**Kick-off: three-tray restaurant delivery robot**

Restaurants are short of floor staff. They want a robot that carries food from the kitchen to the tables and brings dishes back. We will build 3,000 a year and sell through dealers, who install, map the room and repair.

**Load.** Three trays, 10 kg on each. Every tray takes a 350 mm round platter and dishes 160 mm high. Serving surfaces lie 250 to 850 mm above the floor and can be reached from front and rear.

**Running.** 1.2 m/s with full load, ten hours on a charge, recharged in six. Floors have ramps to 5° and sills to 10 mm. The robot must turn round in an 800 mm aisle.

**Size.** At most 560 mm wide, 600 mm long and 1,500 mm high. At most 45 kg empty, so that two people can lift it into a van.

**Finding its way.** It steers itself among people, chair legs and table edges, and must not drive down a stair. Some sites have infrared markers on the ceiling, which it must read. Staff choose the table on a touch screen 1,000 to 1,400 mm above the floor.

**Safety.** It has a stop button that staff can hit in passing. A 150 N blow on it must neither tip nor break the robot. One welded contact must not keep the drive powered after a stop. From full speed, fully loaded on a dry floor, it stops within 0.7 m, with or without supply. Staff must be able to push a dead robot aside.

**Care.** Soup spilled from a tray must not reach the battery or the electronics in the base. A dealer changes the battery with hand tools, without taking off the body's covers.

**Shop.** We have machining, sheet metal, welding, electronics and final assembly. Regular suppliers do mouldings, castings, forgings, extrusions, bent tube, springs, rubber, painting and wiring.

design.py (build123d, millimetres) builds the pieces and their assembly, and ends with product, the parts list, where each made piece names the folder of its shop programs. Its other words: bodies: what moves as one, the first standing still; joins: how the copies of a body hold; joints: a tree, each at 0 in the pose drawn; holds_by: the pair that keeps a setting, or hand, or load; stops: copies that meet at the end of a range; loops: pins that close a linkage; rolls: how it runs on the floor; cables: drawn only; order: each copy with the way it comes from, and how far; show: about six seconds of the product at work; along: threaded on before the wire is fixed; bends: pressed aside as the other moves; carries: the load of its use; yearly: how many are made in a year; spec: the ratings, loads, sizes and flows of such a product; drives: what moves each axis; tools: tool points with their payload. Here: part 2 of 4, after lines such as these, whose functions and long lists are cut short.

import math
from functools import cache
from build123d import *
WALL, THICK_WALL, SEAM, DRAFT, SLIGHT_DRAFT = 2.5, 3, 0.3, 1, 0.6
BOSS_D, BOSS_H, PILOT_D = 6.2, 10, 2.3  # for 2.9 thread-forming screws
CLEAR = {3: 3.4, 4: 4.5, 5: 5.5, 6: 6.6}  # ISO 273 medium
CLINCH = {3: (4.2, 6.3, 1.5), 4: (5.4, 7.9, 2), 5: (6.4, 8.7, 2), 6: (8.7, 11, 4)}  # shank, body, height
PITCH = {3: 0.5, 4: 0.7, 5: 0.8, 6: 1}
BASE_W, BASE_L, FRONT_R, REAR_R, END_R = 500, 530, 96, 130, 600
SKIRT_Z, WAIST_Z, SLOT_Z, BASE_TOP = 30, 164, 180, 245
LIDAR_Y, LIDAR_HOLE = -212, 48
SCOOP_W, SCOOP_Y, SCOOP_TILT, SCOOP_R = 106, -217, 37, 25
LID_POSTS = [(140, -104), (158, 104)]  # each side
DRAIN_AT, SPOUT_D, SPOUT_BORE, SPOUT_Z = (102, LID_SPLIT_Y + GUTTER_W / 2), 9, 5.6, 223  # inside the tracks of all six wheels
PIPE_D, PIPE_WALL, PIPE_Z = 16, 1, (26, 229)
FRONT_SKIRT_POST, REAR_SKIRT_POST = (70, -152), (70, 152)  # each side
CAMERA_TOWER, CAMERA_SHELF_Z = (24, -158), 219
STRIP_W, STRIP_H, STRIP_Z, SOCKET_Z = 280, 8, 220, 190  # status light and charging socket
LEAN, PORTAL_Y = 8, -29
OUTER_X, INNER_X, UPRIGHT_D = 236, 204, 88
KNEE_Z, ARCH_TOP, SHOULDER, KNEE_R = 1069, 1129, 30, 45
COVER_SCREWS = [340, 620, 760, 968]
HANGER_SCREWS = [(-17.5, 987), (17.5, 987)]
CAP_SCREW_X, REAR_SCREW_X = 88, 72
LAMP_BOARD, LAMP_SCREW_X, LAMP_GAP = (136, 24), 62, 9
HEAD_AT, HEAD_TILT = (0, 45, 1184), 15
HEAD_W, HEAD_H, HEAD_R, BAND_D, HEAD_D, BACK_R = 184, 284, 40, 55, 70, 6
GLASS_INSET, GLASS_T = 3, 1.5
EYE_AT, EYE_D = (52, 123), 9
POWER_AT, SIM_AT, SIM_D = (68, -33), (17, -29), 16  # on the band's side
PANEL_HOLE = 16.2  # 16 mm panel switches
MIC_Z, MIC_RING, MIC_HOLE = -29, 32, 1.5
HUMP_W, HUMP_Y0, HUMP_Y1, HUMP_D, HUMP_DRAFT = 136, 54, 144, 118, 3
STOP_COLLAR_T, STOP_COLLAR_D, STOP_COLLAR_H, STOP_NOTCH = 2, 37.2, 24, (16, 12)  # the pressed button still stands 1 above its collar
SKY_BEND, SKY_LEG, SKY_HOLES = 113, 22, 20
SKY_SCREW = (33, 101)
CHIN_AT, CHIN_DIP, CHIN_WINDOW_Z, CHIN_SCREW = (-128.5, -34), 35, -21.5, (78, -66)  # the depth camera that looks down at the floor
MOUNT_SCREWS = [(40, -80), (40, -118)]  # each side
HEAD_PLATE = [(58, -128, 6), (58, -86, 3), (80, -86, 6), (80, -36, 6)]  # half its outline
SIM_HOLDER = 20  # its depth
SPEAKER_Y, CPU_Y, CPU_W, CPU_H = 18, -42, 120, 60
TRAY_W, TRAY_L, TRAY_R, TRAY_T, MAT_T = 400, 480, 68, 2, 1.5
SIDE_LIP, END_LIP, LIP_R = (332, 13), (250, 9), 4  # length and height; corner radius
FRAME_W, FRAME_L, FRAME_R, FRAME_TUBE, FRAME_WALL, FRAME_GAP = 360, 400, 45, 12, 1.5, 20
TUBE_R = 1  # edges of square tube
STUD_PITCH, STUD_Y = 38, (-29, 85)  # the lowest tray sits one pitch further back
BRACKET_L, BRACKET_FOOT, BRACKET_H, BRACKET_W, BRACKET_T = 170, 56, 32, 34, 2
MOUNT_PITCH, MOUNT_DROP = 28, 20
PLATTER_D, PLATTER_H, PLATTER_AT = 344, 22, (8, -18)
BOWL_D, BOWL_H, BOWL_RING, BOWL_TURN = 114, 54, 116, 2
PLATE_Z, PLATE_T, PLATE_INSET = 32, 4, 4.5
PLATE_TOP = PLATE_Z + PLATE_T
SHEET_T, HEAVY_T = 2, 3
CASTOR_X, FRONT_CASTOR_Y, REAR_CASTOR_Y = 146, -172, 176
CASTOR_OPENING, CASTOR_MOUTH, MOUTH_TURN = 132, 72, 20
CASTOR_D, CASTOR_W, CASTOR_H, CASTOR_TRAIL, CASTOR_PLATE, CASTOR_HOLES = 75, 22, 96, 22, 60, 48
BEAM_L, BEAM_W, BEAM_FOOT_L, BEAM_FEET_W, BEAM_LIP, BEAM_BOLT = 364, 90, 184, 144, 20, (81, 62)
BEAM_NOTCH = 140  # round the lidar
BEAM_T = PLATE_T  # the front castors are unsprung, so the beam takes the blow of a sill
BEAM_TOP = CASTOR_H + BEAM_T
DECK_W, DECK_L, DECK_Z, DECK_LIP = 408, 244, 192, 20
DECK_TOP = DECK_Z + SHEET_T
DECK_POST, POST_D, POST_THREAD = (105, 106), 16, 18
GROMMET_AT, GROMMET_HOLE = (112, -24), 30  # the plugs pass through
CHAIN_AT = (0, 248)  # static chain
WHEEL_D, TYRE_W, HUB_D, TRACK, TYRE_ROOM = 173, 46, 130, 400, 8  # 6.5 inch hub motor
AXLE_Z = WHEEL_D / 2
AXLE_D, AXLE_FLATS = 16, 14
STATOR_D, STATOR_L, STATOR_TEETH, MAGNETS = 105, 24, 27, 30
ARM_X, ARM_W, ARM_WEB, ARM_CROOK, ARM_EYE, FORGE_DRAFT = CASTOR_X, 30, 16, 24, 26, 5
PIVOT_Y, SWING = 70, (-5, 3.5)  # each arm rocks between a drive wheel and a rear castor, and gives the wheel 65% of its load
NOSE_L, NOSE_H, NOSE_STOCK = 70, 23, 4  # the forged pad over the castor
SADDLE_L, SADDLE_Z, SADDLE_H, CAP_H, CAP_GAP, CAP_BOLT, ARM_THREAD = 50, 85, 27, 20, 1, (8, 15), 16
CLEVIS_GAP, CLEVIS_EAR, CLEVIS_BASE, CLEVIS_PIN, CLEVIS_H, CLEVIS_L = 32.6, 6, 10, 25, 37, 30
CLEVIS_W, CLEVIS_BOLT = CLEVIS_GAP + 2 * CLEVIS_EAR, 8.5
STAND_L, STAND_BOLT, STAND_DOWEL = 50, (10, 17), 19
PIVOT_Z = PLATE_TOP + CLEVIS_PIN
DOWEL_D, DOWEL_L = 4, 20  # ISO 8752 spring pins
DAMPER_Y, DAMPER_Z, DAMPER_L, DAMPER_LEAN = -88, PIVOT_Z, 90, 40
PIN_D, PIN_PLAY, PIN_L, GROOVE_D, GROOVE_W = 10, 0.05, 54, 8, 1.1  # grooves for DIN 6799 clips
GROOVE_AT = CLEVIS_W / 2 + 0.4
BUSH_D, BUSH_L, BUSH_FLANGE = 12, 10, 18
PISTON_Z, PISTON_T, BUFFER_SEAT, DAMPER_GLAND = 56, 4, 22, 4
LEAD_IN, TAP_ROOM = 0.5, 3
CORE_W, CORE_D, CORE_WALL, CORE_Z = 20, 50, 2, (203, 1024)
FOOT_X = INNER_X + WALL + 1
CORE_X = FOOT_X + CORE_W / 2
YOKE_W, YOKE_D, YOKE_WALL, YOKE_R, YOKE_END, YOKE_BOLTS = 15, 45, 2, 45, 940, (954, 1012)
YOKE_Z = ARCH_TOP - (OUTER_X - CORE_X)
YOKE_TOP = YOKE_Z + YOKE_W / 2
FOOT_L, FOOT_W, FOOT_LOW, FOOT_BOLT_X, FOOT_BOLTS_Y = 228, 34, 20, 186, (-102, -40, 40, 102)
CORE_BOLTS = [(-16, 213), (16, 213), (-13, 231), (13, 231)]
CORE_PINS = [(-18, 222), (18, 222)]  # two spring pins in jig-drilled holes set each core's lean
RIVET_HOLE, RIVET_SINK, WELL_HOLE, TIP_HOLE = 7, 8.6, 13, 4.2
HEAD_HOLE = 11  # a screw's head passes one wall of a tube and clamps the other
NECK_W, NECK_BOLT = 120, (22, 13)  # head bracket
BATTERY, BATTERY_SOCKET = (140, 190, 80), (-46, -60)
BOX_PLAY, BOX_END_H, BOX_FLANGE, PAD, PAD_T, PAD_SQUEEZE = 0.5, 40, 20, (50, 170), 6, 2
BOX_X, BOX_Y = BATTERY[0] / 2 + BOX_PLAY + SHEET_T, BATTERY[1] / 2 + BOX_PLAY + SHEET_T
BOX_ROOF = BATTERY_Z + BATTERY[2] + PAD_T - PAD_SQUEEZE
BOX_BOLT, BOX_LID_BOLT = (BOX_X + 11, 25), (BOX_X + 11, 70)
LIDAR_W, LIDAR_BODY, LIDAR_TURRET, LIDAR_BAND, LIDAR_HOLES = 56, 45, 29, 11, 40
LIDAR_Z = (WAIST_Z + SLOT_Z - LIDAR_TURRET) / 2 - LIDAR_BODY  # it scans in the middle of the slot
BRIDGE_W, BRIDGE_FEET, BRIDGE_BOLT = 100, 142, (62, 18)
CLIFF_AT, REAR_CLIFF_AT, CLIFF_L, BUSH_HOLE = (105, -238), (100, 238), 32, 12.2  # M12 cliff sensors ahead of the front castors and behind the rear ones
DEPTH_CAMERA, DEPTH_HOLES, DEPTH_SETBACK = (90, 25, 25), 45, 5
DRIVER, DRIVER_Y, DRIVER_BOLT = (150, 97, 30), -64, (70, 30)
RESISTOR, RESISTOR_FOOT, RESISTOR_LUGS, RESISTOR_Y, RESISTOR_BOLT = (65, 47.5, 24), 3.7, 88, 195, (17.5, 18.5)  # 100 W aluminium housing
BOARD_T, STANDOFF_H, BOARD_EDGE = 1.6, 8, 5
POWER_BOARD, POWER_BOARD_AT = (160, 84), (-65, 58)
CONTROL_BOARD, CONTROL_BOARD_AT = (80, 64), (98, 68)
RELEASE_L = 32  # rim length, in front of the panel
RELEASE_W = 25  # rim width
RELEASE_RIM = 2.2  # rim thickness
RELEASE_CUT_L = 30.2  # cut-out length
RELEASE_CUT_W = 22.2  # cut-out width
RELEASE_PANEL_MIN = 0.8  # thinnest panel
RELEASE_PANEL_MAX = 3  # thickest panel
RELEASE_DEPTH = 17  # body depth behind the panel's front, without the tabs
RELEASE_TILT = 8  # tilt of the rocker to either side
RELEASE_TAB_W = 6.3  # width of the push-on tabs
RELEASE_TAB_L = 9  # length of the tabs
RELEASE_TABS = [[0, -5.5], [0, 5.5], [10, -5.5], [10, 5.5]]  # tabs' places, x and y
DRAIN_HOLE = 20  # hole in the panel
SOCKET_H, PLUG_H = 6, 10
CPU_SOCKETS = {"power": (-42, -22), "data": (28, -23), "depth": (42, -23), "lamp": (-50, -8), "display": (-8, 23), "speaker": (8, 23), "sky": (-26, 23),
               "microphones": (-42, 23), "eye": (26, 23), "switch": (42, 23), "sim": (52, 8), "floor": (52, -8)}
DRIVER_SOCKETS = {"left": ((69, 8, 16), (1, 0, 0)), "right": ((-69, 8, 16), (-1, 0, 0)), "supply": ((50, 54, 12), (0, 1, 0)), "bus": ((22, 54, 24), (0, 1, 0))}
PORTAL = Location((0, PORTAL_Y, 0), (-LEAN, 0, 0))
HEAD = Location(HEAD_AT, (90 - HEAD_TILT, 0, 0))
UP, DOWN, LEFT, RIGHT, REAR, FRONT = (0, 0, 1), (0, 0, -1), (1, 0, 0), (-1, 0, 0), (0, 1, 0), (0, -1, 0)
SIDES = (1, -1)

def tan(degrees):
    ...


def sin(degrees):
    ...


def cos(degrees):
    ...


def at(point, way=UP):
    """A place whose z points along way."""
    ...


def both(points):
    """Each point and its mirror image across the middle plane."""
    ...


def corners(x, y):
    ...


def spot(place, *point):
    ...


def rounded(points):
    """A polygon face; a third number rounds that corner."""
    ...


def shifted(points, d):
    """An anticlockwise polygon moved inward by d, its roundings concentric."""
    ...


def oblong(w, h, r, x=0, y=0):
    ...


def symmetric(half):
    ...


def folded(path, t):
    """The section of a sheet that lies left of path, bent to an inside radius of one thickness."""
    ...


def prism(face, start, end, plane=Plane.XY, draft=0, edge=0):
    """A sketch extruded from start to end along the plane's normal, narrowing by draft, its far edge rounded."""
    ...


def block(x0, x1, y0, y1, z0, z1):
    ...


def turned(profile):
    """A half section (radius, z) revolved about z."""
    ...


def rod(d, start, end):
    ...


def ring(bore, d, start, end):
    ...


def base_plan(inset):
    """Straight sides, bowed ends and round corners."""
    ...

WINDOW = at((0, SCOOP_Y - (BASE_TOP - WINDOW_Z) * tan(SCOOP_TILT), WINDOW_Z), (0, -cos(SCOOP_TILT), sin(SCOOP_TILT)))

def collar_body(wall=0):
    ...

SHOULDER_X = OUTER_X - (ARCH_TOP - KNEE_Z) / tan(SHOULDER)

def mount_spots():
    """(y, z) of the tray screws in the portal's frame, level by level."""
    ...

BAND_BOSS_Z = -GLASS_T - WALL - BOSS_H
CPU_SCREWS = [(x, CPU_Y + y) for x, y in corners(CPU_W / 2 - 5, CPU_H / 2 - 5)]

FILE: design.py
# Trays


def tray_plan(notch, relief):
    """The outline with its round corners, cut back along the four lips."""
    with BuildSketch() as plan:
        RectangleRounded(TRAY_W, TRAY_L, TRAY_R)
        with Locations(*both([(TRAY_W / 2, 0)])):
            RectangleRounded(2 * notch, SIDE_LIP[0] + 2 * relief, 1, mode=Mode.SUBTRACT)
        with Locations((0, TRAY_L / 2), (0, -TRAY_L / 2)):
            RectangleRounded(END_LIP[0] + 2 * relief, 2 * notch, 1, mode=Mode.SUBTRACT)
    return plan.face()


STUDS = both([(FRAME_W / 2, y) for y in STUD_Y])


def make_tray():
    with BuildPart() as tray:
        extrude(tray_plan(2 * TRAY_T + 1.5, 3), amount=TRAY_T)
        for plane, half, (length, high) in ((Plane.XZ, TRAY_W / 2, SIDE_LIP), (Plane.YZ, TRAY_L / 2, END_LIP)):
            extrude(plane * folded([(-half, high), (-half, 0), (half, 0), (half, high)], TRAY_T), amount=length / 2, both=True)
            fillet(tray.edges().filter_by(lambda edge: abs(edge.center().Z - high) < 0.01 and edge.length < 2 * TRAY_T), LIP_R)
        with Locations(*STUDS):
            Hole(2)  # flush M4 clinch studs
    return tray.part


def make_mat():
    with BuildPart() as mat:
        extrude(tray_plan(2 * TRAY_T + SEAM, 1), amount=MAT_T)
    return mat.part


def make_tray_bracket():
    """Its back lies on x = 0 and its shelf on z = 0."""
    with BuildPart() as bracket:
        extrude(Plane.XZ * folded([(0, -BRACKET_H), (0, 0), (-BRACKET_W, 0)], BRACKET_T), amount=BRACKET_L / 2, both=True)
        cheek = symmetric([(BRACKET_FOOT / 2, -BRACKET_H, 8), (BRACKET_L / 2, -10, 3), (BRACKET_L / 2, 1)])
        extrude(Plane.YZ * rounded(cheek), amount=-BRACKET_W, mode=Mode.INTERSECT)
        fillet(bracket.edges().filter_by(Axis.Z).group_by(Axis.X)[0], 4)
        with Locations(*[(FRAME_W / 2 - INNER_X, k * STUD_PITCH) for k in (-2, -1, 1, 2)]):
            Hole(CLEAR[4] / 2)
        with Locations(*[at((0, s * MOUNT_PITCH / 2, -MOUNT_DROP), LEFT) for s in SIDES]):
            Hole(CLEAR[5] / 2)
    return bracket.part


def make_platter():
    r = PLATTER_D / 2
    with BuildPart() as platter:
        with BuildSketch(Plane.XZ):
            add(rounded([(0, 0), (r - 14, 0, 8), (r - 4, PLATTER_H - 3), (r, PLATTER_H - 3, 1), (r, PLATTER_H, 1), (r - 6, PLATTER_H, 2), (r - 16, 3, 6), (0, 3)]))
        revolve(axis=Axis.Z)
    return platter.part


def make_bowl():
    """A bowl, filled nearly to its rim."""
    r = BOWL_D / 2
    with BuildPart() as bowl:
        with BuildSketch(Plane.XZ):
            add(rounded([(0, 0), (25, 0), (25, 5), (r - 7, 14, 30), (r, BOWL_H, 1), (r - 3, BOWL_H, 1), (r - 4.5, BOWL_H - 7), (0, BOWL_H - 7)]))
        revolve(axis=Axis.Z)
    return bowl.part


def make_tray_frame():
    """A hoop of square tube whose ends lie on one bracket."""
    with BuildPart() as frame:
        for wall, mode in ((0, Mode.ADD), (FRAME_WALL, Mode.SUBTRACT)):
            half = FRAME_TUBE / 2 - wall
            with BuildSketch():
                RectangleRounded(FRAME_W + 2 * half, FRAME_L + 2 * half, FRAME_R + half)
                RectangleRounded(FRAME_W - 2 * half, FRAME_L - 2 * half, FRAME_R - half, mode=Mode.SUBTRACT)
            extrude(amount=half, both=True, mode=mode)
            if not wall:
                fillet(frame.edges().filter_by(Plane.XY), TUBE_R)
        with Locations((FRAME_W / 2, sum(STUD_Y) / 2)):
            Box(2 * FRAME_TUBE, FRAME_GAP, 2 * FRAME_TUBE, mode=Mode.SUBTRACT)
        with Locations(*STUDS):
            Hole(CLEAR[4] / 2)
    return frame.part


# Frame of the portal


def core_section(wall=0):
    """The bore lies a little rearward, so that the yoke bears on its front wall."""
    return oblong(CORE_W - 2 * wall, CORE_D - 2 * wall, 0.5 if wall else 1.5, 0, (CORE_D - YOKE_D) / 2 - wall if wall else 0)


def cover_holes(hanger):
    """(y, z, diameter) of the holes across an upright for its covers' screws."""
    return [(0, z, WELL_HOLE) for z in COVER_SCREWS] + [(y, z, hanger) for y, z in HANGER_SCREWS]


YOKE_STOP_Z = YOKE_END - DOWEL_D / 2
FOOT_SPOTS, PIN_SPOTS = [[tuple(spot(PORTAL.inverse(), 0, y, z))[1:] for y, z in spots] for spots in (CORE_BOLTS, CORE_PINS)]
CORE_HOLES = [*cover_holes(PILOT_D), *[(*p, RIVET_HOLE) for p in mount_spots()], *[(*p, DOWEL_D) for p in [(0, YOKE_STOP_Z), *PIN_SPOTS]]]
YOKE_HOLES = [hole for hole in cover_holes(TIP_HOLE) if hole[1] > YOKE_END]


@cache
def make_left_upright_core():
    with BuildPart() as core:
        with BuildSketch(Plane.XY.offset(CORE_Z[0])):
            add(core_section())
            add(core_section(CORE_WALL), mode=Mode.SUBTRACT)
        extrude(amount=CORE_Z[1] - CORE_Z[0])
        for y, z, d in CORE_HOLES:
            with Locations(at((0, y, z), LEFT)):
                Hole(d / 2, CORE_W)
        with Locations(*[at((0, y, z), LEFT) for y, z in FOOT_SPOTS]):
            Hole(CLEAR[6] / 2, CORE_W)
            add(rod(HEAD_HOLE, 0, CORE_W), mode=Mode.SUBTRACT)
        with Locations(*[at((0, 0, z), FRONT) for z in YOKE_BOLTS]):
            add(rod(CLEAR[5], 0, CORE_D), mode=Mode.SUBTRACT)
    return core.part


def make_right_upright_core():
    with BuildPart() as core:
        add(make_left_upright_core())
        mirror(about=Plane.YZ, mode=Mode.REPLACE)
    return core.part


def yoke_line():
    """The corners of the yoke's centre line."""
    outside = symmetric([(OUTER_X, 0), (OUTER_X, KNEE_Z), (SHOULDER_X, ARCH_TOP)])
    return [(x, z, YOKE_R) for x, z, _ in shifted(outside, OUTER_X - CORE_X)]


KNEES = [at((s * CORE_X, -YOKE_D / 2, z), FRONT) for s in SIDES for z in YOKE_BOLTS]


def make_arch_yoke():
    """A bent flat tube that plugs into both cores with 1 of play, down to a spring pin; two screws draw each leg against its core's front wall."""
    with BuildPart() as yoke:
        for wall, mode in ((0, Mode.ADD), (YOKE_WALL, Mode.SUBTRACT)):
            with BuildSketch(Plane.XZ):
                add(rounded(shifted(yoke_line(), wall - YOKE_W / 2)))
                add(rounded(shifted(yoke_line(), YOKE_W / 2 - wall)), mode=Mode.SUBTRACT)
            extrude(amount=YOKE_D / 2 - wall, both=True, mode=mode)
            if not wall:
                fillet(yoke.edges().filter_by(Plane.XZ), TUBE_R)
        split(bisect_by=Plane.XY.offset(YOKE_END))
        chamfer([edge for end in yoke.faces().group_by(Axis.Z)[0] for edge in end.outer_wire().edges()], LEAD_IN)
        with Locations(*KNEES):
            add(turned([(0, 0), (0, -2 * YOKE_WALL), (RIVET_HOLE / 2, -2 * YOKE_WALL), (RIVET_HOLE / 2, (RIVET_HOLE - RIVET_SINK) / 2), (RIVET_SINK / 2, 0)]), mode=Mode.SUBTRACT)
        for y, z, d in YOKE_HOLES:
            with Locations(at((0, y, z), LEFT)):
                Hole(d / 2, OUTER_X)
        with Locations((0, 0, YOKE_Z)):
            with Locations(*corners(*NECK_BOLT)):
                Hole(CLEAR[5] / 2, YOKE_W)
                add(rod(HEAD_HOLE, -YOKE_W, 0), mode=Mode.SUBTRACT)
            with Locations(*both([(CAP_SCREW_X, 0)])):
                Hole(CLEAR[3] / 2, YOKE_W)
        with Locations(*[at((s * REAR_SCREW_X, YOKE_D / 2, YOKE_Z), REAR) for s in SIDES]):
            Hole(PILOT_D / 2, 2 * YOKE_WALL)
    return yoke.part


HEAD_IN_PORTAL = PORTAL.inverse() * HEAD


def make_head_bracket():
    top, tip = YOKE_TOP + HEAVY_T, spot(HEAD_IN_PORTAL, 0, MOUNT_SCREWS[1][1] - 10, -HEAD_D)
    knee = tip.Y + (top - tip.Z) * tan(HEAD_TILT - LEAN)
    with BuildPart() as bracket:
        extrude(Plane.YZ * folded([(YOKE_D / 2, top), (knee, top), (tip.Y, tip.Z)], HEAVY_T), amount=NECK_W / 2, both=True)
        with Locations(*[(x, y, top) for x, y in corners(*NECK_BOLT)], *[HEAD_IN_PORTAL * Pos(x, y, -HEAD_D) for x, y in both(MOUNT_SCREWS)]):
            Hole(CLINCH[5][0] / 2, 2 * HEAVY_T)
    return bracket.part


def make_head_plate():
    """It lies inside the head's back and spreads a blow on the stop button over that wall."""
    with BuildPart() as plate:
        extrude(rounded(symmetric(HEAD_PLATE)), amount=HEAVY_T)
        with Locations(*both(MOUNT_SCREWS)):
            Hole(CLEAR[5] / 2)
        with Locations(*CPU_SCREWS[::2]):
            Hole(BOSS_D / 2 + 1.4)
    return plate.part


def foot_blank():
    """Its back lies on x = 0 against the core, its sole on z = 0."""
    high = CORE_BOLTS[-1][1] + 10 - DECK_TOP
    with BuildPart() as bracket:
        extrude(Plane.XZ * folded([(-FOOT_W, 0), (0, 0), (0, high)], HEAVY_T), amount=FOOT_L / 2, both=True)
        cheek = symmetric([(FOOT_L / 2, -1), (FOOT_L / 2, FOOT_LOW, 4), (CORE_D / 2 + 4, FOOT_LOW, 5), (CORE_D / 2, high, 5)])
        extrude(Plane.YZ * rounded(cheek), amount=-FOOT_W, mode=Mode.INTERSECT)
        fillet(bracket.edges().filter_by(Axis.Z).group_by(Axis.X)[0], 4)
        with Locations(*[(FOOT_BOLT_X - FOOT_X, y) for y in FOOT_BOLTS_Y]):
            Hole(CLEAR[6] / 2)
        with Locations(*[at((0, y, z - DECK_TOP), LEFT) for y, z in CORE_BOLTS]):
            Hole(CLINCH[6][0] / 2)
    return bracket.part


def make_foot_bracket():
    with BuildPart() as bracket:
        add(foot_blank())
        with Locations(*[at((0, y, z - DECK_TOP), LEFT) for y, z in CORE_PINS]):
            Hole(DOWEL_D / 2)
    return bracket.part


# Chassis

CASTOR_SPOTS = [(s * CASTOR_X, y) for y in (FRONT_CASTOR_Y, REAR_CASTOR_Y) for s in SIDES]
BEAM_BOLTS = [(x, FRONT_CASTOR_Y + y) for x, y in corners(*BEAM_BOLT)]
CASTOR_BOLTS = corners(CASTOR_HOLES / 2, CASTOR_HOLES / 2)
FOOT_POSTS = corners(FOOT_BOLT_X, FOOT_BOLTS_Y[-1])  # four more deck posts lead the portal's weight down beside the pivots and the dampers
FOOT_BOLTS = both([(FOOT_BOLT_X, y) for y in FOOT_BOLTS_Y[1:-1]])
RESISTOR_BOLTS = [(x, RESISTOR_Y + y) for x, y in corners(*RESISTOR_BOLT)]
DRIVER_BOLTS = [(x, DRIVER_Y + y) for x, y in corners(*DRIVER_BOLT)]
CLEVIS_BOLTS = both([(ARM_X + s * CLEVIS_BOLT, DAMPER_Y) for s in SIDES])
STAND_BOLTS = both([(ARM_X + x, PIVOT_Y + y) for x, y in corners(*STAND_BOLT)])
STAND_DOWELS = both([(ARM_X, PIVOT_Y + s * STAND_DOWEL) for s in SIDES])
BRIDGE_BOLTS = [(x, LIDAR_Y + y) for x, y in corners(*BRIDGE_BOLT)]


def board_holes(size, middle=(0, 0)):
    return [(middle[0] + x, middle[1] + y) for x, y in corners(size[0] / 2 - BOARD_EDGE, size[1] / 2 - BOARD_EDGE)]


BOARD_POSTS = board_holes(POWER_BOARD, POWER_BOARD_AT) + board_holes(CONTROL_BOARD, CONTROL_BOARD_AT)


def make_bottom_plate():
    """Motors, castors, lidar and battery come out downward through it."""
    tyre_x, tyre_y = (TRACK - TYRE_W) / 2 - TYRE_ROOM, (WHEEL_D + TYRE_ROOM) / 2
    axle_x, cap_y = ARM_X - ARM_W / 2 - 12, SADDLE_L / 2 + 6
    half = [(BASE_W, tyre_y, 0), (tyre_x, tyre_y, 12), (tyre_x, cap_y, 8), (axle_x, cap_y, 8)]
    with BuildPart() as plate:
        with BuildSketch():
            add(base_plan(PLATE_INSET))
            for side in SIDES:
                add(rounded([(side * x, end * y, r) for end in SIDES for x, y, r in half[::end]]), mode=Mode.SUBTRACT)
            for x, y in CASTOR_SPOTS:
                with Locations(Location((x, y), (0, 0, -math.copysign(MOUTH_TURN, x * y)))):
                    Circle(CASTOR_OPENING / 2, mode=Mode.SUBTRACT)
                    Rectangle(CASTOR_MOUTH, CASTOR_OPENING, align=(Align.CENTER, Align.MIN if y > 0 else Align.MAX), mode=Mode.SUBTRACT)
            RectangleRounded(2 * BOX_X, 2 * BOX_Y, 8, mode=Mode.SUBTRACT)
            add(oblong(BRIDGE_W + 3 * SHEET_T, LIDAR_W + 12, 3, 0, LIDAR_Y + 3), mode=Mode.SUBTRACT)
        extrude(amount=PLATE_T)
        with Locations(*BEAM_BOLTS, *corners(*DECK_POST), *FOOT_POSTS, *both([REAR_SKIRT_POST]), *CLEVIS_BOLTS, *STAND_BOLTS):
            Hole(CLEAR[6] / 2)
        with Locations(*STAND_DOWELS):
            Hole(DOWEL_D / 2)
        with Locations(*corners(*BOX_BOLT), *corners(*BOX_LID_BOLT)):
            Hole(CLEAR[4] / 2)
        with Locations(CHAIN_AT, *BRIDGE_BOLTS, *RESISTOR_BOLTS):
            Hole(CLINCH[4][0] / 2)
        with Locations(DRAIN_AT):
            Hole(PIPE_D / 2 + SEAM)
        with Locations(*both([CLIFF_AT, REAR_CLIFF_AT])):
            Hole(BUSH_HOLE / 2)
    return plate.part


def make_castor_beam():
    """A hat section that stands on the plate and reaches out over the two front castors; the lidar rises through its notch."""
    t, high, w = BEAM_T, BEAM_TOP - PLATE_TOP, BEAM_W / 2
    with BuildPart() as beam:
        extrude(Plane.YZ * folded(symmetric([(BEAM_FEET_W / 2, t), (w, t), (w, high)]), t), amount=BEAM_L / 2, both=True)
        foot = BEAM_FOOT_L / 2
        web = symmetric([(foot, -1), (foot, 12, 4), (foot + 22, high - BEAM_LIP, 10), (BEAM_L / 2, high - BEAM_LIP, 4), (BEAM_L / 2, high + 1)])
        extrude(Plane.XZ * rounded(web), amount=BEAM_FEET_W, both=True, mode=Mode.INTERSECT)
        extrude(oblong(BEAM_NOTCH, BEAM_FEET_W, 12, 0, -BEAM_FEET_W / 2), amount=high, mode=Mode.SUBTRACT)
        with Locations(*corners(*BEAM_BOLT), *[(s * CASTOR_X + x, y) for s in SIDES for x, y in CASTOR_BOLTS]):
            Hole(CLINCH[6][0] / 2)
        with Locations(*both([(FRONT_SKIRT_POST[0], FRONT_SKIRT_POST[1] - FRONT_CASTOR_Y)])):
            Hole(CLEAR[6] / 2)
    return beam.part


def make_deck():
    """Its top lies on z = 0."""
    with BuildPart() as deck:
        extrude(Plane.YZ * folded(symmetric([(DECK_L / 2, -DECK_LIP), (DECK_L / 2, 0)]), SHEET_T), amount=DECK_W / 2, both=True)
        with Locations(*corners(*DECK_POST), *FOOT_POSTS):
            Hole(CLEAR[6] / 2)
        for spots, thread in ((FOOT_BOLTS, 6), (DRIVER_BOLTS + both(LID_POSTS), 4), (BOARD_POSTS, 3)):
            with Locations(*spots):
                Hole(CLINCH[thread][0] / 2)
        with Locations(*both([GROMMET_AT])):
            Hole(GROMMET_HOLE / 2)
        with Locations(DRAIN_AT):
            Hole(DRAIN_HOLE / 2)
        with BuildSketch():
            for size, middle in ((POWER_BOARD, POWER_BOARD_AT), (CONTROL_BOARD, CONTROL_BOARD_AT)):
                with Locations(middle):
                    RectangleRounded(size[0] - 44, size[1] - 30, 10)  # air rises through these to the boards
        extrude(amount=-SHEET_T, mode=Mode.SUBTRACT)
    return deck.part


def tapped(d, thread, depth):
    """A blind tapped hole that opens at z = 0, with the drill's point."""
    core = (d - PITCH[d]) / 2
    return turned([(0, 0), (0, -depth - core * tan(20)), (core, -depth), (core, -thread), (d / 2, -thread), (d / 2, 0)])


DECK_POST_L, SKIRT_POST_L, FRONT_POST_L = DECK_Z - PLATE_TOP, WAIST_Z - THICK_WALL - PLATE_TOP, WAIST_Z - THICK_WALL - BEAM_TOP


def post(length):
    with BuildPart() as bar:
        with BuildSketch():
            Circle(POST_D / 2)
        extrude(amount=length)
        chamfer(bar.edges().filter_by(GeomType.CIRCLE), LEAD_IN)
        with Locations(at((0, 0, length)), at((0, 0, 0), DOWN)):
            add(tapped(6, POST_THREAD, POST_THREAD + TAP_ROOM), mode=Mode.SUBTRACT)
    return bar.part


def make_deck_post():
    return post(DECK_POST_L)


def make_skirt_post():
    return post(SKIRT_POST_L)


def make_front_skirt_post():
    return post(FRONT_POST_L)


# Suspension


def clevis_section():
    out, inside = CLEVIS_W / 2, CLEVIS_GAP / 2
    return rounded(symmetric([(out, 0, 0.5), (out, CLEVIS_H, 1), (inside, CLEVIS_H, 1.5), (inside, CLEVIS_BASE, 1)]))


def make_pivot_stand():
    """Two spring pins set it, and with it the drive wheel, square on the plate. It is low, so that the tyre's own pull hardly unloads it."""
    with BuildPart() as stand:
        extrude(Plane.XZ * clevis_section(), amount=STAND_L / 2, both=True)
        with Locations(at((CLEVIS_W / 2, 0, CLEVIS_PIN), LEFT)):
            CounterSinkHole(PIN_D / 2, PIN_D / 2 + LEAD_IN, counter_sink_angle=90)
        for spots, d in ((corners(*STAND_BOLT), 6), ([(0, s * STAND_DOWEL) for s in SIDES], DOWEL_D)):
            with Locations(*spots):
                Hole(d / 2, CLEVIS_BASE + 1)
    return stand.part


def make_clevis():
    with BuildPart() as clevis:
        extrude(Plane.XZ * clevis_section(), amount=CLEVIS_L / 2, both=True)
        with Locations(at((CLEVIS_W / 2, 0, CLEVIS_PIN), LEFT)):
            CounterSinkHole(PIN_D / 2, PIN_D / 2 + LEAD_IN, counter_sink_angle=90)
        with Locations(*both([(CLEVIS_BOLT, 0)])):
            Hole(3)  # M6
    return clevis.part


AXLE_SEAT_Z = AXLE_Z + AXLE_FLATS / 2
AXLE_SLOT, SADDLE_FACE = AXLE_D + 0.2, SADDLE_L + 2
TAIL_Y, TAIL_Z = DAMPER_Y + DAMPER_L * sin(DAMPER_LEAN), DAMPER_Z + DAMPER_L * cos(DAMPER_LEAN)
ARM_EYES = [(PIVOT_Y, PIVOT_Z), (TAIL_Y, TAIL_Z)]


@cache
def arm_forging(stock=0):
    """Damper eye, axle saddle, pivot eye and castor pad on one web; drafted from the middle plane."""
    pad, neck = CASTOR_H - NOSE_STOCK, REAR_CASTOR_Y - NOSE_L / 2
    web = rounded([(TAIL_Y - 7, TAIL_Z - 4), (-SADDLE_L / 4, SADDLE_Z + 2), (SADDLE_L / 2 + 2, SADDLE_Z + 2, 6), (PIVOT_Y, PIVOT_Z - 14, 8), (neck - 4, CASTOR_H + 1, 12),
                   (REAR_CASTOR_Y, CASTOR_H + 1), (REAR_CASTOR_Y, pad + NOSE_H - 1), (neck - 14, pad + NOSE_H - 1, 30), (PIVOT_Y, PIVOT_Z + ARM_CROOK, 40), (TAIL_Y + 2, TAIL_Z + 7)])
    with BuildPart() as forging:
        add(prism(web, 0, ARM_WEB / 2, Plane.YZ, FORGE_DRAFT, 2))
        with BuildSketch(Plane.YZ):
            add(rounded(symmetric([(SADDLE_L / 2, SADDLE_Z - 2.5, 4), (SADDLE_L / 2, SADDLE_Z + SADDLE_H, 4)])))
            with Locations(*ARM_EYES):
                Circle(ARM_EYE / 2)
        extrude(amount=ARM_W / 2 + stock, taper=FORGE_DRAFT)
        fillet(forging.edges(Select.NEW).filter_by(lambda edge: edge.center().X > 0.1), 2)
        add(prism(oblong(NOSE_L, NOSE_H, 5, REAR_CASTOR_Y, pad + NOSE_H / 2), 0, CASTOR_PLATE / 2 + 1, Plane.YZ, FORGE_DRAFT, 2))
        fillet(forging.edges(Select.NEW).filter_by(lambda edge: edge.center().X > 0.1), 2)
        mirror(about=Plane.YZ)
    return forging.part


def make_swing_arm():
    with BuildPart() as arm:
        add(arm_forging())
        with Locations(at((0, 0, SADDLE_Z), DOWN)):
            Box(2 * ARM_W, SADDLE_FACE, CAP_H, align=(Align.CENTER, Align.CENTER, Align.MIN), mode=Mode.SUBTRACT)
            Box(2 * ARM_W, AXLE_SLOT, 2 * (AXLE_SEAT_Z - SADDLE_Z), mode=Mode.SUBTRACT)
            with Locations(*corners(*CAP_BOLT)):
                add(tapped(6, ARM_THREAD, ARM_THREAD + TAP_ROOM), mode=Mode.SUBTRACT)
        with Locations((0, REAR_CASTOR_Y, CASTOR_H)):
            Box(NOSE_L, NOSE_L + 6, NOSE_H, align=(Align.CENTER, Align.CENTER, Align.MAX), mode=Mode.SUBTRACT)
            with Locations(*CASTOR_BOLTS):
                Hole(3)  # M6
        with Locations(*[at((s * ARM_W / 2, y, z), (s, 0, 0)) for s in SIDES for y, z in ARM_EYES]):
            CounterSinkHole(BUSH_D / 2, BUSH_D / 2 + LEAD_IN, counter_sink_angle=90)  # H7 bush seats
    return arm.part


CAP_SLOT_H = SADDLE_Z - CAP_GAP - (AXLE_Z - AXLE_FLATS / 2)


def make_axle_cap():
    """It bears on the axle's lower flat and stands clear of the saddle, so the screws squeeze the axle.

    They are tightened crosswise to 6 N m, 5 kN each, which bends it with 93 MPa; 10 N m would give 150, and it yields at 276.
    """
    with BuildPart() as cap:
        with BuildSketch():
            Rectangle(ARM_W, SADDLE_L)
        extrude(amount=CAP_H)
        Box(ARM_W, AXLE_SLOT, 2 * CAP_SLOT_H, mode=Mode.SUBTRACT)
        with Locations(*corners(*CAP_BOLT)):
            Hole(CLEAR[6] / 2)
    return cap.part


def make_pivot_pin():
    with BuildPart() as pin:
        Cylinder((PIN_D - PIN_PLAY) / 2, PIN_L)
        chamfer(pin.edges().filter_by(GeomType.CIRCLE), LEAD_IN)
        with Locations((0, 0, GROOVE_AT), (0, 0, -GROOVE_AT - GROOVE_W)):
            add(ring(GROOVE_D, 2 * PIN_D, 0, GROOVE_W), mode=Mode.SUBTRACT)
    return pin.part


def make_bush():
    r = BUSH_D / 2
    with BuildPart() as bush:
        add(turned([(PIN_D / 2, 1), (PIN_D / 2, 1 - BUSH_L), (r - 0.4, 1 - BUSH_L), (r, 1.8 - BUSH_L), (r, 0), (BUSH_FLANGE / 2, 0), (BUSH_FLANGE / 2, 1)]))
    return bush.part


def damper_stroke(swing):
    """How much longer the damper is when the wheel has dropped by that angle."""
    tail = Vector(TAIL_Y - PIVOT_Y, TAIL_Z - PIVOT_Z).rotate(Axis.Z, swing)
    return (tail - Vector(DAMPER_Y - PIVOT_Y, DAMPER_Z - PIVOT_Z)).length - DAMPER_L


CHAMBER = (PISTON_Z - damper_stroke(SWING[0]), PISTON_Z + PISTON_T - damper_stroke(SWING[1]))
DAMPER_NOSE = CHAMBER[0] - DAMPER_GLAND


def make_damper_body():
    """The damper's parts share the rod's eye as their origin."""
    with BuildPart() as body:
        add(turned([(0, DAMPER_NOSE), (10, DAMPER_NOSE, 1), (10, DAMPER_L - 14, 1), (7, DAMPER_L - 14), (7, DAMPER_L), (0, DAMPER_L)]))
        add([rod(16.1, *CHAMBER), rod(8.1, DAMPER_NOSE, CHAMBER[0])], mode=Mode.SUBTRACT)
        with Locations(at((0, 0, DAMPER_L), LEFT)):
            Cylinder(10, ARM_W)  # it floats sideways on its pin
            Hole(PIN_D / 2)
    return body.part


def make_damper_rod():
    with BuildPart() as plunger:
        extrude(Plane.YZ * rounded([(-11, -11, 10), (11, -11, 10), (11, BUFFER_SEAT), (-11, BUFFER_SEAT)]), amount=CLEVIS_W / 2, both=True)
        Box(CLEVIS_GAP, 30, 32, mode=Mode.SUBTRACT)
        with Locations(at((0, 0, 0), LEFT)):
            Hole(PIN_D / 2)
        add(turned([(0, BUFFER_SEAT), (4, BUFFER_SEAT), (4, PISTON_Z), (8, PISTON_Z), (8, PISTON_Z + PISTON_T), (0, PISTON_Z + PISTON_T)]))
    return plunger.part


def make_damper_buffer():
    """On a level floor it just meets the damper's body; it is squeezed as soon as the robot leans back."""
    waist = (BUFFER_SEAT + DAMPER_NOSE) / 2
    with BuildPart() as buffer:
        add(turned([(4, BUFFER_SEAT), (10, BUFFER_SEAT, 1), (10, waist - 3, 2), (8, waist, 1), (10, waist + 3, 2), (10, DAMPER_NOSE, 2), (4, DAMPER_NOSE)]))
    return buffer.part


# Hub motor, bought as a unit; z runs outward from the middle of the tyre

AXLE_SHOULDER = ARM_X + ARM_W / 2 - TRACK / 2
AXLE_END = AXLE_SHOULDER - ARM_W - 1
HUB_ROOM, BEARINGS_AT = 19, (-25, 10)  # two 6003-2RS, 17 x 35 x 10


def make_motor_axle():
    a, b = BEARINGS_AT
    with BuildPart() as axle:
        add(turned([(0, AXLE_END), (AXLE_D / 2, AXLE_END), (AXLE_D / 2, AXLE_SHOULDER), (8.5, AXLE_SHOULDER), (8.5, a + 10), (11, a + 10), (11, b), (8.5, b), (8.5, b + 10), (0, b + 10)]))
        with Locations(Rot(), Rot(0, 0, 180)):
            add(block(-AXLE_D, AXLE_D, AXLE_FLATS / 2, AXLE_D, AXLE_END, AXLE_SHOULDER), mode=Mode.SUBTRACT)
        add(rod(7, AXLE_END, -7), mode=Mode.SUBTRACT)  # way of the lead
        add(at((0, 0, -10), LEFT) * rod(6.5, 0, 12), mode=Mode.SUBTRACT)
    return axle.part


def make_motor_stator():
    r = STATOR_D / 2
    with BuildPart() as stator:
        with BuildSketch():
            Circle(r)
            Circle(r - 17, mode=Mode.SUBTRACT)
            with PolarLocations(0, STATOR_TEETH, 180 / STATOR_TEETH):
                add(rounded([(r - 11, -2.6), (r - 2, -3.6), (r - 2, -1), (r + 1, -1), (r + 1, 1), (r - 2, 1), (r - 2, 3.6), (r - 11, 2.6)]), mode=Mode.SUBTRACT)
        extrude(amount=STATOR_L / 2, both=True)
        add(ring(22, 2 * r - 33, -4, 0))
    return stator.part


def make_motor_winding():
    """The copper coil heads on one face of the stator, joined by their links."""
    r = STATOR_D / 2
    with BuildPart() as winding:
        with PolarLocations(r - 6.5, STATOR_TEETH):
            add(prism(rounded([(-4.4, 0), (4.4, 0), (4.4, 4, 3), (-4.4, 4, 3)]), -4.5, 4.5, Plane.YZ))
        add(ring(2 * r - 26, 2 * r - 20, 0, 1))
    return winding.part


def make_hall_board():
    with BuildPart() as board:
        with BuildSketch():
            SlotArc(CenterArc((0, 0), STATOR_D / 2 - 6, -30, 60), 9)
        extrude(amount=1.2)
        with PolarLocations(STATOR_D / 2 - 6, 3, -720 / STATOR_TEETH, 2160 / STATOR_TEETH):
            Box(3, 4, 2, align=(Align.CENTER, Align.CENTER, Align.MIN))
    return board.part


def make_encoder_reader():
    with BuildPart() as reader:
        add(block(-31, -21, -8, 8, -14.2, -4))
    return reader.part


def make_encoder_ring():
    with BuildPart() as disc:
        add(ring(44, 56, -HUB_ROOM, BEARINGS_AT[0] + 10))
    return disc.part

def make_magnet_ring():
    r = STATOR_D / 2 + 0.6
    with BuildPart() as rotor:
        add(ring(2 * r, HUB_D - 12, -STATOR_L / 2 - 1, STATOR_L / 2 + 1))
        with PolarLocations(r, MAGNETS):
            Box(5, 1.2, 2 * STATOR_L, mode=Mode.SUBTRACT)
    return rotor.part


def make_motor_hub():
    r, out, b = HUB_D / 2, TYRE_W / 2, BEARINGS_AT[1]
    with BuildPart() as hub:
        add(turned([(0, out + 1), (0, b + 11), (15, b + 11), (15, b + 10), (17.5, b + 10), (17.5, b), (22, b), (22, HUB_ROOM), (r - 6, HUB_ROOM), (r - 6, -HUB_ROOM), (r, -HUB_ROOM), (r, out), (r - 10, out), (r - 14, out - 1), (28, out - 1), (22, out + 1)]))
    return hub.part


def make_motor_cover():
    r, out, a = HUB_D / 2, -TYRE_W / 2 + 1, BEARINGS_AT[0]
    with BuildPart() as cover:
        add(turned([(9, a - 3), (22, a - 3), (26, out), (r, out), (r, -HUB_ROOM), (22, -HUB_ROOM), (22, a + 10), (17.5, a + 10), (17.5, a), (15, a), (15, a - 1), (9, a - 1)]))
        with PolarLocations(r - 4, 6):
            add(rod(6, out - 2, out))  # screw heads
    return cover.part


def make_tyre():
    r, w = WHEEL_D / 2, TYRE_W / 2
    with BuildPart() as tyre:
        add(turned([(HUB_D / 2, -w), (r, -w, 8), (r, w, 8), (HUB_D / 2, w)]))
        with Locations((0, 0, -11), (0, 0, -4), (0, 0, 4), (0, 0, 11)):
            add(ring(WHEEL_D - 4, WHEEL_D + 2, -1, 1), mode=Mode.SUBTRACT)
    return tyre.part


def make_bearing_inner():
    with BuildPart() as inner:
        add(ring(17, 22.8, 0, 10))
    return inner.part


def make_bearing_outer():
    with BuildPart() as outer:
        add(ring(22.9, 35, 0, 10))
    return outer.part


# Castor, bought as a unit; the plate's top lies on z = 0 and the wheel trails at +y

CASTOR_AXLE = at((0, CASTOR_TRAIL, CASTOR_D / 2 - CASTOR_H), LEFT)


def make_castor_plate():
    with BuildPart() as plate:
        with BuildSketch():
            RectangleRounded(CASTOR_PLATE, CASTOR_PLATE, 5)
        extrude(amount=-2)
        with Locations(*CASTOR_BOLTS):
            Hole(3.2)
        add(turned([(0, -2), (0, -14), (3.6, -14), (5.8, -12.2), (4, -12.2), (4, -5.9), (18.4, -5.9), (14.4, -2)]))  # upper race and king pin
    return plate.part


def make_castor_fork():
    y, z = CASTOR_AXLE.position.Y, CASTOR_AXLE.position.Z
    with BuildPart() as fork:
        extrude(Plane.XZ * folded(symmetric([(15, z - 10), (15, -10)]), 2), amount=CASTOR_D, both=True)
        extrude(Plane.YZ * rounded([(-20, -10), (-20, -18, 4), (y - 4, z - 8, 6), (y + 9, z - 8, 6), (20, -10)]), amount=CASTOR_D, both=True, mode=Mode.INTERSECT)
        add(turned([(0, -6), (0, -10), (20, -10), (18.4, -6)]))  # lower race
        add(rod(8.2, -13, 0), mode=Mode.SUBTRACT)
        with Locations(CASTOR_AXLE):
            Cylinder(3, 38)
            with Locations((0, 0, -17), (0, 0, 17)):
                Cylinder(5, 4)
    return fork.part


def make_castor_wheel():
    r, w = CASTOR_D / 2, CASTOR_W / 2
    half = [(3.1, 12.8), (7.5, 12.8), (7.5, 5), (r - 10, 5), (r - 9, w), (r, w, 5)]
    with BuildPart() as wheel:
        add(turned(half + [(p[0], -p[1], *p[2:]) for p in half[::-1]]))
    return wheel.part


def make_static_chain():
    """A ring terminal under the plate, and the bead chain that hangs from it."""
    with BuildPart() as chain:
        with BuildSketch():
            SlotCenterPoint((5, 0), (0, 0), 8)
        extrude(amount=-1)
        Hole(2.15)
        with Locations((11, 0)):
            add(rod(1, 3 - PLATE_Z, 0))
            with Locations(*[(0, 0, -z) for z in range(5, PLATE_Z, 5)]):
                Sphere(2)
    return chain.part


# Battery


def make_battery_box():
    """A hood over the bottom plate's opening; the underside of its roof lies on z = 0."""
    t, relief, foot = SHEET_T, 3 * SHEET_T, PLATE_TOP + SHEET_T - BOX_ROOF
    with BuildPart() as box:
        extrude(Plane.XZ * folded(symmetric([(BOX_X + BOX_FLANGE, foot), (BOX_X, foot), (BOX_X, t)]), t), amount=BOX_Y - relief, both=True)
        extrude(Plane.YZ * folded(symmetric([(BOX_Y, t - BOX_END_H), (BOX_Y, t)]), t), amount=BOX_X - relief, both=True)
        with Locations(*corners(*BOX_BOLT), *corners(*BOX_LID_BOLT)):
            Hole(CLINCH[4][0] / 2)
        with Locations(BATTERY_SOCKET):
            Hole(GROMMET_HOLE / 2)
    return box.part


def make_battery_lid():
    with BuildPart() as lid:
        with BuildSketch():
            RectangleRounded(2 * (BOX_X + BOX_FLANGE), 2 * BOX_Y + 10, 8)
        extrude(amount=SHEET_T)
        with Locations(*corners(*BOX_LID_BOLT)):
            Hole(CLEAR[4] / 2)
        with Locations(*corners(*BOX_BOLT)):
            Hole(5)  # clear of the box's own screws
    return lid.part


def make_battery_pad():
    with BuildPart() as pad:
        with BuildSketch():
            RectangleRounded(*PAD, 8)
        extrude(amount=PAD_T)
    return pad.part


def make_battery():
    with BuildPart() as pack:
        with BuildSketch():
            RectangleRounded(*BATTERY[:2], 6)
        extrude(amount=BATTERY[2])
        fillet(pack.edges().filter_by(Plane.XY), 3)
        with Locations((*BATTERY_SOCKET, BATTERY[2])):
            Box(9, 16, 2 * SOCKET_H)  # XT60
    return pack.part


# Sensors, drivers and boards

LIDAR_BOLTS = corners(LIDAR_HOLES / 2, LIDAR_HOLES / 2)
UNIT_THREAD = 6  # depth of the M3 holes in bought units


def make_lidar_bracket():
    """A bridge that rises through the bottom plate from its feet underneath."""
    with BuildPart() as bracket:
        extrude(Plane.XZ * folded(symmetric([(BRIDGE_FEET / 2, PLATE_Z), (BRIDGE_W / 2, PLATE_Z), (BRIDGE_W / 2, LIDAR_Z)]), SHEET_T), amount=LIDAR_W / 2, both=True)
        with Locations(*[(x, y, PLATE_Z) for x, y in corners(*BRIDGE_BOLT)]):
            Hole(CLEAR[4] / 2)
        with Locations(*[(x, y, LIDAR_Z) for x, y in LIDAR_BOLTS]):
            Hole(CLEAR[3] / 2)
    return bracket.part


def make_lidar():
    with BuildPart() as lidar:
        with BuildSketch():
            RectangleRounded(LIDAR_W, LIDAR_W, 6)
        extrude(amount=LIDAR_BODY)
        with Locations((0, 0, LIDAR_BODY)):
            add(turned([(0, 0), (22, 0), (20.5, LIDAR_TURRET, 3), (0, LIDAR_TURRET)]))
            add(ring(41, LIDAR_HOLE, (LIDAR_TURRET - LIDAR_BAND) / 2, (LIDAR_TURRET + LIDAR_BAND) / 2), mode=Mode.SUBTRACT)  # its window
        add(at((0, LIDAR_W / 2, LIDAR_BODY - 12), REAR) * rod(10, -1, 6))
        with Locations(*LIDAR_BOLTS):
            Hole(1.5, UNIT_THREAD)
    return lidar.part


DEPTH_SEAT = WINDOW * Pos(0, 0, -DEPTH_SETBACK - DEPTH_CAMERA[2])


def make_camera_bracket():
    top, tip = CAMERA_SHELF_Z + SHEET_T, spot(DEPTH_SEAT, 0, -10, 0)
    knee = tip.Y + (top - tip.Z) * tan(SCOOP_TILT)
    with BuildPart() as bracket:
        extrude(Plane.YZ * folded([(CAMERA_TOWER[1] + 9, top), (knee, top), (tip.Y, tip.Z)], SHEET_T), amount=CAMERA_TOWER[0] + 8, both=True)
        with Locations(*both([(*CAMERA_TOWER, top)]), *[DEPTH_SEAT * Pos(s * DEPTH_HOLES / 2, 0) for s in SIDES]):
            Hole(CLEAR[3] / 2, 2 * SHEET_T)
    return bracket.part


CHIN_TURN = CHIN_DIP + HEAD_TILT
CHIN_SEAT = at((0, *CHIN_AT), (0, -sin(CHIN_TURN), cos(CHIN_TURN))) * Pos(0, 0, -DEPTH_CAMERA[2])


def make_floor_camera_bracket():
    """A bar across the head, behind the display, with a tongue that holds the camera in the chin."""
    tip, bar, (x, y) = spot(CHIN_SEAT, 0, -8, 0), 16, CHIN_SCREW
    knee = tip.Y + (BAND_BOSS_Z - tip.Z) / tan(CHIN_TURN)
    with BuildPart() as bracket:
        extrude(Plane.YZ * folded([(y, BAND_BOSS_Z), (knee, BAND_BOSS_Z), (tip.Y, tip.Z)], SHEET_T), amount=DEPTH_HOLES / 2 + 6.5, both=True)
        add(prism(oblong(2 * x + bar, bar, 4, 0, y), BAND_BOSS_Z - SHEET_T, BAND_BOSS_Z))
        with Locations(*both([(x, y, BAND_BOSS_Z)]), *[CHIN_SEAT * Pos(s * DEPTH_HOLES / 2, 0) for s in SIDES]):
            Hole(CLEAR[3] / 2, 2 * SHEET_T)
    return bracket.part


def make_cliff_sensor():
    with BuildPart() as sensor:
        add(turned([(0, -CLIFF_L), (5, -CLIFF_L), (6, 1 - CLIFF_L), (6, 0), (8, 0), (8, 2, 0.5), (4.5, 2), (4.5, 1.5), (0, 1.5)]))
    return sensor.part


def make_depth_camera():
    with BuildPart() as camera:
        with BuildSketch():
            RectangleRounded(*DEPTH_CAMERA[:2], 11)
        extrude(amount=DEPTH_CAMERA[2])
        with Locations(*[(x, 0, DEPTH_CAMERA[2]) for x in (-25, -8, 9, 25)]):
            Hole(5, 1.5)
        with Locations(*both([(DEPTH_HOLES / 2, 0)])):
            Hole(1.5, UNIT_THREAD)
        add(at((DEPTH_CAMERA[0] / 2, 0, DEPTH_CAMERA[2] / 2), LEFT) * rod(9, -3, 8))
    return camera.part


SKY_FLOOR = -HUMP_D + WALL + BOSS_H
SKY_MOUNT = Location((0, SKY_BEND, SKY_FLOOR), (HEAD_TILT, 0, 0)) * Pos(0, SKY_LEG / 2 + 1)


def make_ceiling_camera_bracket():
    """Its upper leg stands plumb in the leaning head."""
    path = [(SKY_SCREW[1] - 6, SKY_FLOOR), (SKY_BEND, SKY_FLOOR), (SKY_BEND + SKY_LEG * cos(HEAD_TILT), SKY_FLOOR + SKY_LEG * sin(HEAD_TILT))]
    with BuildPart() as bracket:
        extrude(Plane.YZ * folded(path, SHEET_T), amount=SKY_SCREW[0] + 7, both=True)
        with Locations(*both([(*SKY_SCREW, SKY_FLOOR)]), *[SKY_MOUNT * Pos(s * SKY_HOLES / 2, 0) for s in SIDES]):
            Hole(CLEAR[3] / 2, 2 * SHEET_T)
    return bracket.part


def make_ceiling_camera():
    with BuildPart() as camera:
        with BuildSketch():
            RectangleRounded(30, 16, 2)
        extrude(amount=18)
        add(at((0, 0, 9), REAR) * rod(12, 0, 14))
        with Locations(*both([(SKY_HOLES / 2, 0)])):
            Hole(1.5, UNIT_THREAD)
    return camera.part


def make_front_camera():
    with BuildPart() as camera:
        with BuildSketch():
            RectangleRounded(20, 16, 2)
        extrude(amount=-6)
        add(rod(EYE_D - 0.6, 0, WALL + GLASS_T - 0.2))
    return camera.part


def make_microphone_array():
    with BuildPart() as array:
        with BuildSketch():
            Circle(MIC_RING / 2 + 4)
        extrude(amount=-3)
        with PolarLocations(MIC_RING / 2, 6):
            add(rod(6, -5, -3))
            Hole(1.5, 2)
        add(block(-5, 5, -3, 3, -7, -3))
    return array.part


def make_sim_holder():
    with BuildPart() as holder:
        with BuildSketch():
            RectangleRounded(24, 22, 2)
        extrude(amount=-SIM_HOLDER)
        Hole(SIM_D / 2 + 1, 3)
        Box(12.4, 1.2, 34, mode=Mode.SUBTRACT)  # for a micro-SIM, 12 x 15
    return holder.part


def make_speaker():
    with BuildPart() as speaker:
        add(turned([(25, 0), (22, 0), (22, -1), (9, -7), (0, -5), (0, -16), (12.5, -16), (12.5, -8.5), (19.9, -8.5), (22.5, -1.5), (25, -1.5)]))
        add(block(-5, 5, -19, -13, -9.3, -8.5))  # solder pads
    return speaker.part


def make_processor():
    with BuildPart() as module:
        with BuildSketch():
            RectangleRounded(CPU_W, CPU_H, 3)
        extrude(amount=BOARD_T)
        with Locations(*board_holes((CPU_W, CPU_H))):
            Hole(1.6)
        with Locations((0, 0, BOARD_T)):
            add(block(-22, 22, -16, 14, 0, 4))
            with GridLocations(5.3, 1, 9, 1):
                add(block(-0.7, 0.7, -16, 14, 4, 14))  # heat sink
            with Locations(*CPU_SOCKETS.values()):
                add(block(-5, 5, -3, 3, 0, SOCKET_H))
    return module.part


def make_servo_driver():
    w, l, h = DRIVER
    with BuildPart() as driver:
        with BuildSketch():
            RectangleRounded(w, l, 3)
        extrude(amount=3)
        add(block(12 - w / 2, w / 2 - 12, -l / 2, l / 2, 3, h))
        with Locations((0, 0, h)):
            with GridLocations(8, 1, 14, 1):
                Box(4, l, 10, mode=Mode.SUBTRACT)
        with Locations(*corners(*DRIVER_BOLT)):
            Hole(CLEAR[4] / 2)
        with Locations(*[at(p, way) for p, way in DRIVER_SOCKETS.values()]):
            add(block(-10, 10, -5, 5, -8, 0))
    return driver.part


def make_brake_resistor():
    length, width, high = RESISTOR
    with BuildPart() as resistor:
        extrude(Plane.YZ * rounded(symmetric([(width / 2, 0), (width / 2, RESISTOR_FOOT), (13, RESISTOR_FOOT), (13, high, 4)])), amount=length / 2, both=True)
        with Locations(*[(0, y, high) for y in (-6, -2, 2, 6)]):
            Box(length, 2, 4, mode=Mode.SUBTRACT)
        with Locations(at((0, 0, high / 2), LEFT)):
            Cylinder(7, length + 4)
            Cylinder(1.6, RESISTOR_LUGS)
        with Locations(*corners(*RESISTOR_BOLT)):
            Hole(CLEAR[4] / 2)
    return resistor.part


def bare_board(size, holes):
    with BuildPart() as board:
        with BuildSketch():
            Rectangle(*size)
        extrude(amount=BOARD_T)
        with Locations(*holes):
            Hole(1.6)
    return board.part


def make_power_board():
    return bare_board(POWER_BOARD, board_holes(POWER_BOARD))


def make_control_board():
    return bare_board(CONTROL_BOARD, board_holes(CONTROL_BOARD))


def make_lamp_board():
    return bare_board(LAMP_BOARD, both([(LAMP_SCREW_X, 0)]))


def make_light_strip():
    """A soft strip of T section, curved as it lies in the collar."""
    with BuildPart() as strip:
        for outer, inner, lap in ((0, THICK_WALL, -0.2), (THICK_WALL, THICK_WALL + 3, 3)):
            slot = oblong(STRIP_W + 2 * lap, STRIP_H + 2 * lap, STRIP_H / 2 + lap - 0.1, 0, STRIP_Z)
            add((collar_body(outer) - collar_body(inner)) & prism(slot, -BASE_L, 0, Plane.XZ))
    return strip.part


# Panel switches and socket; the panel's front lies on z = 0


def make_stop_body():
    with BuildPart() as body:
        add(turned([(0, -9.5), (8, -9.5), (8, 0), (10, 0), (10, 5, 1.2), (6.7, 5), (6.7, 0), (0, 0)]))
    return body.part


def make_stop_collar():
    """Clamped under the stop switch, it covers the button's side; two notches let fingers twist the button free."""
    r, rise = STOP_COLLAR_D / 2, STOP_COLLAR_H * tan(DRAFT)
    width, low = STOP_NOTCH
    with BuildPart() as collar:
        add(turned([(PANEL_HOLE / 2, 0), (r, 0, 1), (r + rise, STOP_COLLAR_H, 0.8), (r + rise - STOP_COLLAR_T, STOP_COLLAR_H, 0.8), (r - STOP_COLLAR_T, STOP_COLLAR_T), (PANEL_HOLE / 2, STOP_COLLAR_T)]))
        add(prism(rounded(symmetric([(width / 2, low, 3), (width / 2 + 1, STOP_COLLAR_H + 1)])), -STOP_COLLAR_D, STOP_COLLAR_D, Plane.YZ), mode=Mode.SUBTRACT)
    return collar.part


def make_stop_head():
    with BuildPart() as head:
        add(turned([(0, 4), (6.55, 4), (6.55, 13), (15, 13, 1.5), (15, 27, 7), (0, 27)]))
    return head.part


def make_stop_nut():
    with BuildPart() as nut:
        add(ring(16, 20, -WALL - 4, -WALL))
    return nut.part


def make_stop_contacts():
    with BuildPart() as contacts:
        add(block(-8.8, 8.8, -8.9, 8.9, -28, -9.5))
        with GridLocations(8.8, 10, 2, 2):
            add(block(-1.4, 1.4, -0.25, 0.25, -34, -28))
    return contacts.part


def make_power_switch():
    with BuildPart() as body:
        add(turned([(0, -26), (7, -26), (7, -15), (8, -15), (8, 0), (9, 0), (9, 1.2), (8.2, 2), (6.1, 2), (6.1, -3), (0, -3)]))
        with GridLocations(4, 1, 3, 1):
            add(block(-0.25, 0.25, -1.4, 1.4, -33, -26))
    return body.part


def make_power_button():
    with BuildPart() as button:
        add(turned([(0, -0.5), (6, -0.5), (6, 2.3, 0.3), (0, 2.3)]))
    return button.part


def make_release_housing():
    with BuildPart() as housing:
        with Locations((0, 0, RELEASE_RIM / 2)):
            Box(RELEASE_L, RELEASE_W, RELEASE_RIM)
        fillet(housing.edges().filter_by(Axis.Z), 1)
        chamfer(housing.faces().sort_by(Axis.Z)[-1].edges(), 0.5)
        with Locations((0, 0, -RELEASE_DEPTH / 2)):
            Box(RELEASE_CUT_L - 0.3, RELEASE_CUT_W - 0.3, RELEASE_DEPTH)
        with BuildSketch(Plane.XZ):  # snap wedges at both ends; their slopes take every panel thickness
            end = RELEASE_CUT_L / 2 - 0.2
            Polygon((end, -RELEASE_PANEL_MIN), (end + 0.75, -RELEASE_PANEL_MAX - 0.4), (end, -RELEASE_DEPTH * 0.65), align=None)
            mirror(about=Plane.YZ)
        extrude(amount=RELEASE_CUT_W * 0.22, both=True)
        with Locations((0, 0, -2.5 - RELEASE_L / 10)):  # well for the rocker
            Box(RELEASE_CUT_L - 2.3, RELEASE_CUT_W - 1.7, RELEASE_L, align=(Align.CENTER, Align.CENTER, Align.MIN), mode=Mode.SUBTRACT)
        with Locations(Location((0, 0, RELEASE_RIM / 2), (90, 0, 0))):
            Cylinder(0.65, RELEASE_CUT_W - 0.8, mode=Mode.SUBTRACT)  # the rocker's pivots snap in here
        with Locations(*[(x, y, -RELEASE_DEPTH - RELEASE_TAB_L / 2) for x, y in RELEASE_TABS]):
            Box(0.8, RELEASE_TAB_W, RELEASE_TAB_L)
        with Locations(*[Location((x, y, -RELEASE_DEPTH - RELEASE_TAB_L * 0.6), (0, 90, 0)) for x, y in RELEASE_TABS]):
            Cylinder(RELEASE_TAB_W / 7, 2, mode=Mode.SUBTRACT)
    return housing.part


def make_release_rocker():
    r, slope = RELEASE_CUT_L / 2 - 1.3, math.tan(math.radians(RELEASE_TILT))
    top = RELEASE_RIM / 2 + 0.3  # height of the V's bottom above the pivot
    with BuildPart() as level:
        with BuildSketch(Plane.XZ):
            Circle(r)
            Polygon((0, top), (r, top + r * slope), (r, -2), (-r, -2), (-r, top + r * slope), align=None, mode=Mode.INTERSECT)
        extrude(amount=RELEASE_CUT_W / 2 - 1, both=True)
        with Locations(Location((0, 0, 0), (90, 0, 0))):
            Cylinder(0.6, RELEASE_CUT_W - 0.9)
        with BuildSketch(Plane(Location((0.55 * r, 0, top + 0.55 * r * slope), (0, -RELEASE_TILT, 0)))):
            Rectangle(r * 0.4, 0.6)  # I: on
        extrude(amount=-0.2, mode=Mode.SUBTRACT)
        with BuildSketch(Plane(Location((-0.55 * r, 0, top + 0.55 * r * slope), (0, RELEASE_TILT, 0)))):
            Circle(r * 0.2)  # O: off
            Circle(r * 0.2 - 0.5, mode=Mode.SUBTRACT)
        extrude(amount=-0.2, mode=Mode.SUBTRACT)
    with BuildPart() as rocker:
        with Locations(Location((0, 0, RELEASE_RIM / 2), (0, -RELEASE_TILT, 0))):
            add(level.part)
    return rocker.part


def make_charging_socket():
    with BuildPart() as socket:
        add(turned([(0, -14), (6, -14), (6, 0), (6.9, 0), (6.9, 2, 0.5), (3.15, 2), (3.15, -8), (1.2, -8), (1.2, 1, 0.7), (0, 1)]))
        with GridLocations(1, 4, 1, 3):
            add(block(-1.1, 1.1, -0.2, 0.2, -18.5, -14))
    return socket.part


# Standard fasteners


def hexagon(across, start, end):
    r = across / 2 / cos(30)
    return prism(rounded([(r * cos(60 * k), r * sin(60 * k)) for k in range(6)]), start, end)


def panel_nut(d, across, high):
    with BuildPart() as nut:
        add(hexagon(across, -high, 0))
        Hole(d / 2)
    return nut.part


def shank(d, length):
    return [(0, -length), (0.4 * d, -length), (d / 2, 0.1 * d - length), (d / 2, 0)]


@cache
def cap_screw(d, length):
    """ISO 4762."""
    head, key = {6: (10, 5)}[d]
    with BuildPart() as screw:
        add(turned([*shank(d, length), (head / 2, 0), (head / 2, d, 0.5), (0, d)]))
        add(hexagon(key, 0.45 * d, d), mode=Mode.SUBTRACT)
    return screw.part


@cache
def button_screw(d, length):
    """ISO 7380."""
    (head, key), high = {3: (5.7, 2), 4: (7.6, 2.5), 5: (9.5, 3), 6: (10.5, 4)}[d], 0.55 * d
    with BuildPart() as screw:
        add(turned([*shank(d, length), (head / 2, 0), (head / 2, 0.15 * high), (0.45 * head, 0.4 * high), (0.25 * head, high), (0, high)]))
        add(hexagon(key, 0.35 * high, high), mode=Mode.SUBTRACT)
    return screw.part


@cache
def tapping_screw(length):
    with BuildPart() as screw:
        add(turned([(0, -length), (0.3, -length), (1.45, 2.3 - length), (1.45, 0), (2.75, 0), (2.75, 2.4, 1.1), (0, 2.4)]))
        with Locations(Pos(0, 0, 2.4), Location((0, 0, 2.4), (0, 0, 90))):
            Box(3, 0.7, 2.6, mode=Mode.SUBTRACT)
    return screw.part


@cache
def clinch_nut(d):
    shank_d, body_d, high = CLINCH[d]
    with BuildPart() as nut:
        add(turned([(d / 2, -0.9), (shank_d / 2, -0.9), (shank_d / 2, 0), (body_d / 2, 0), (body_d / 2, high), (d / 2, high)]))
    return nut.part
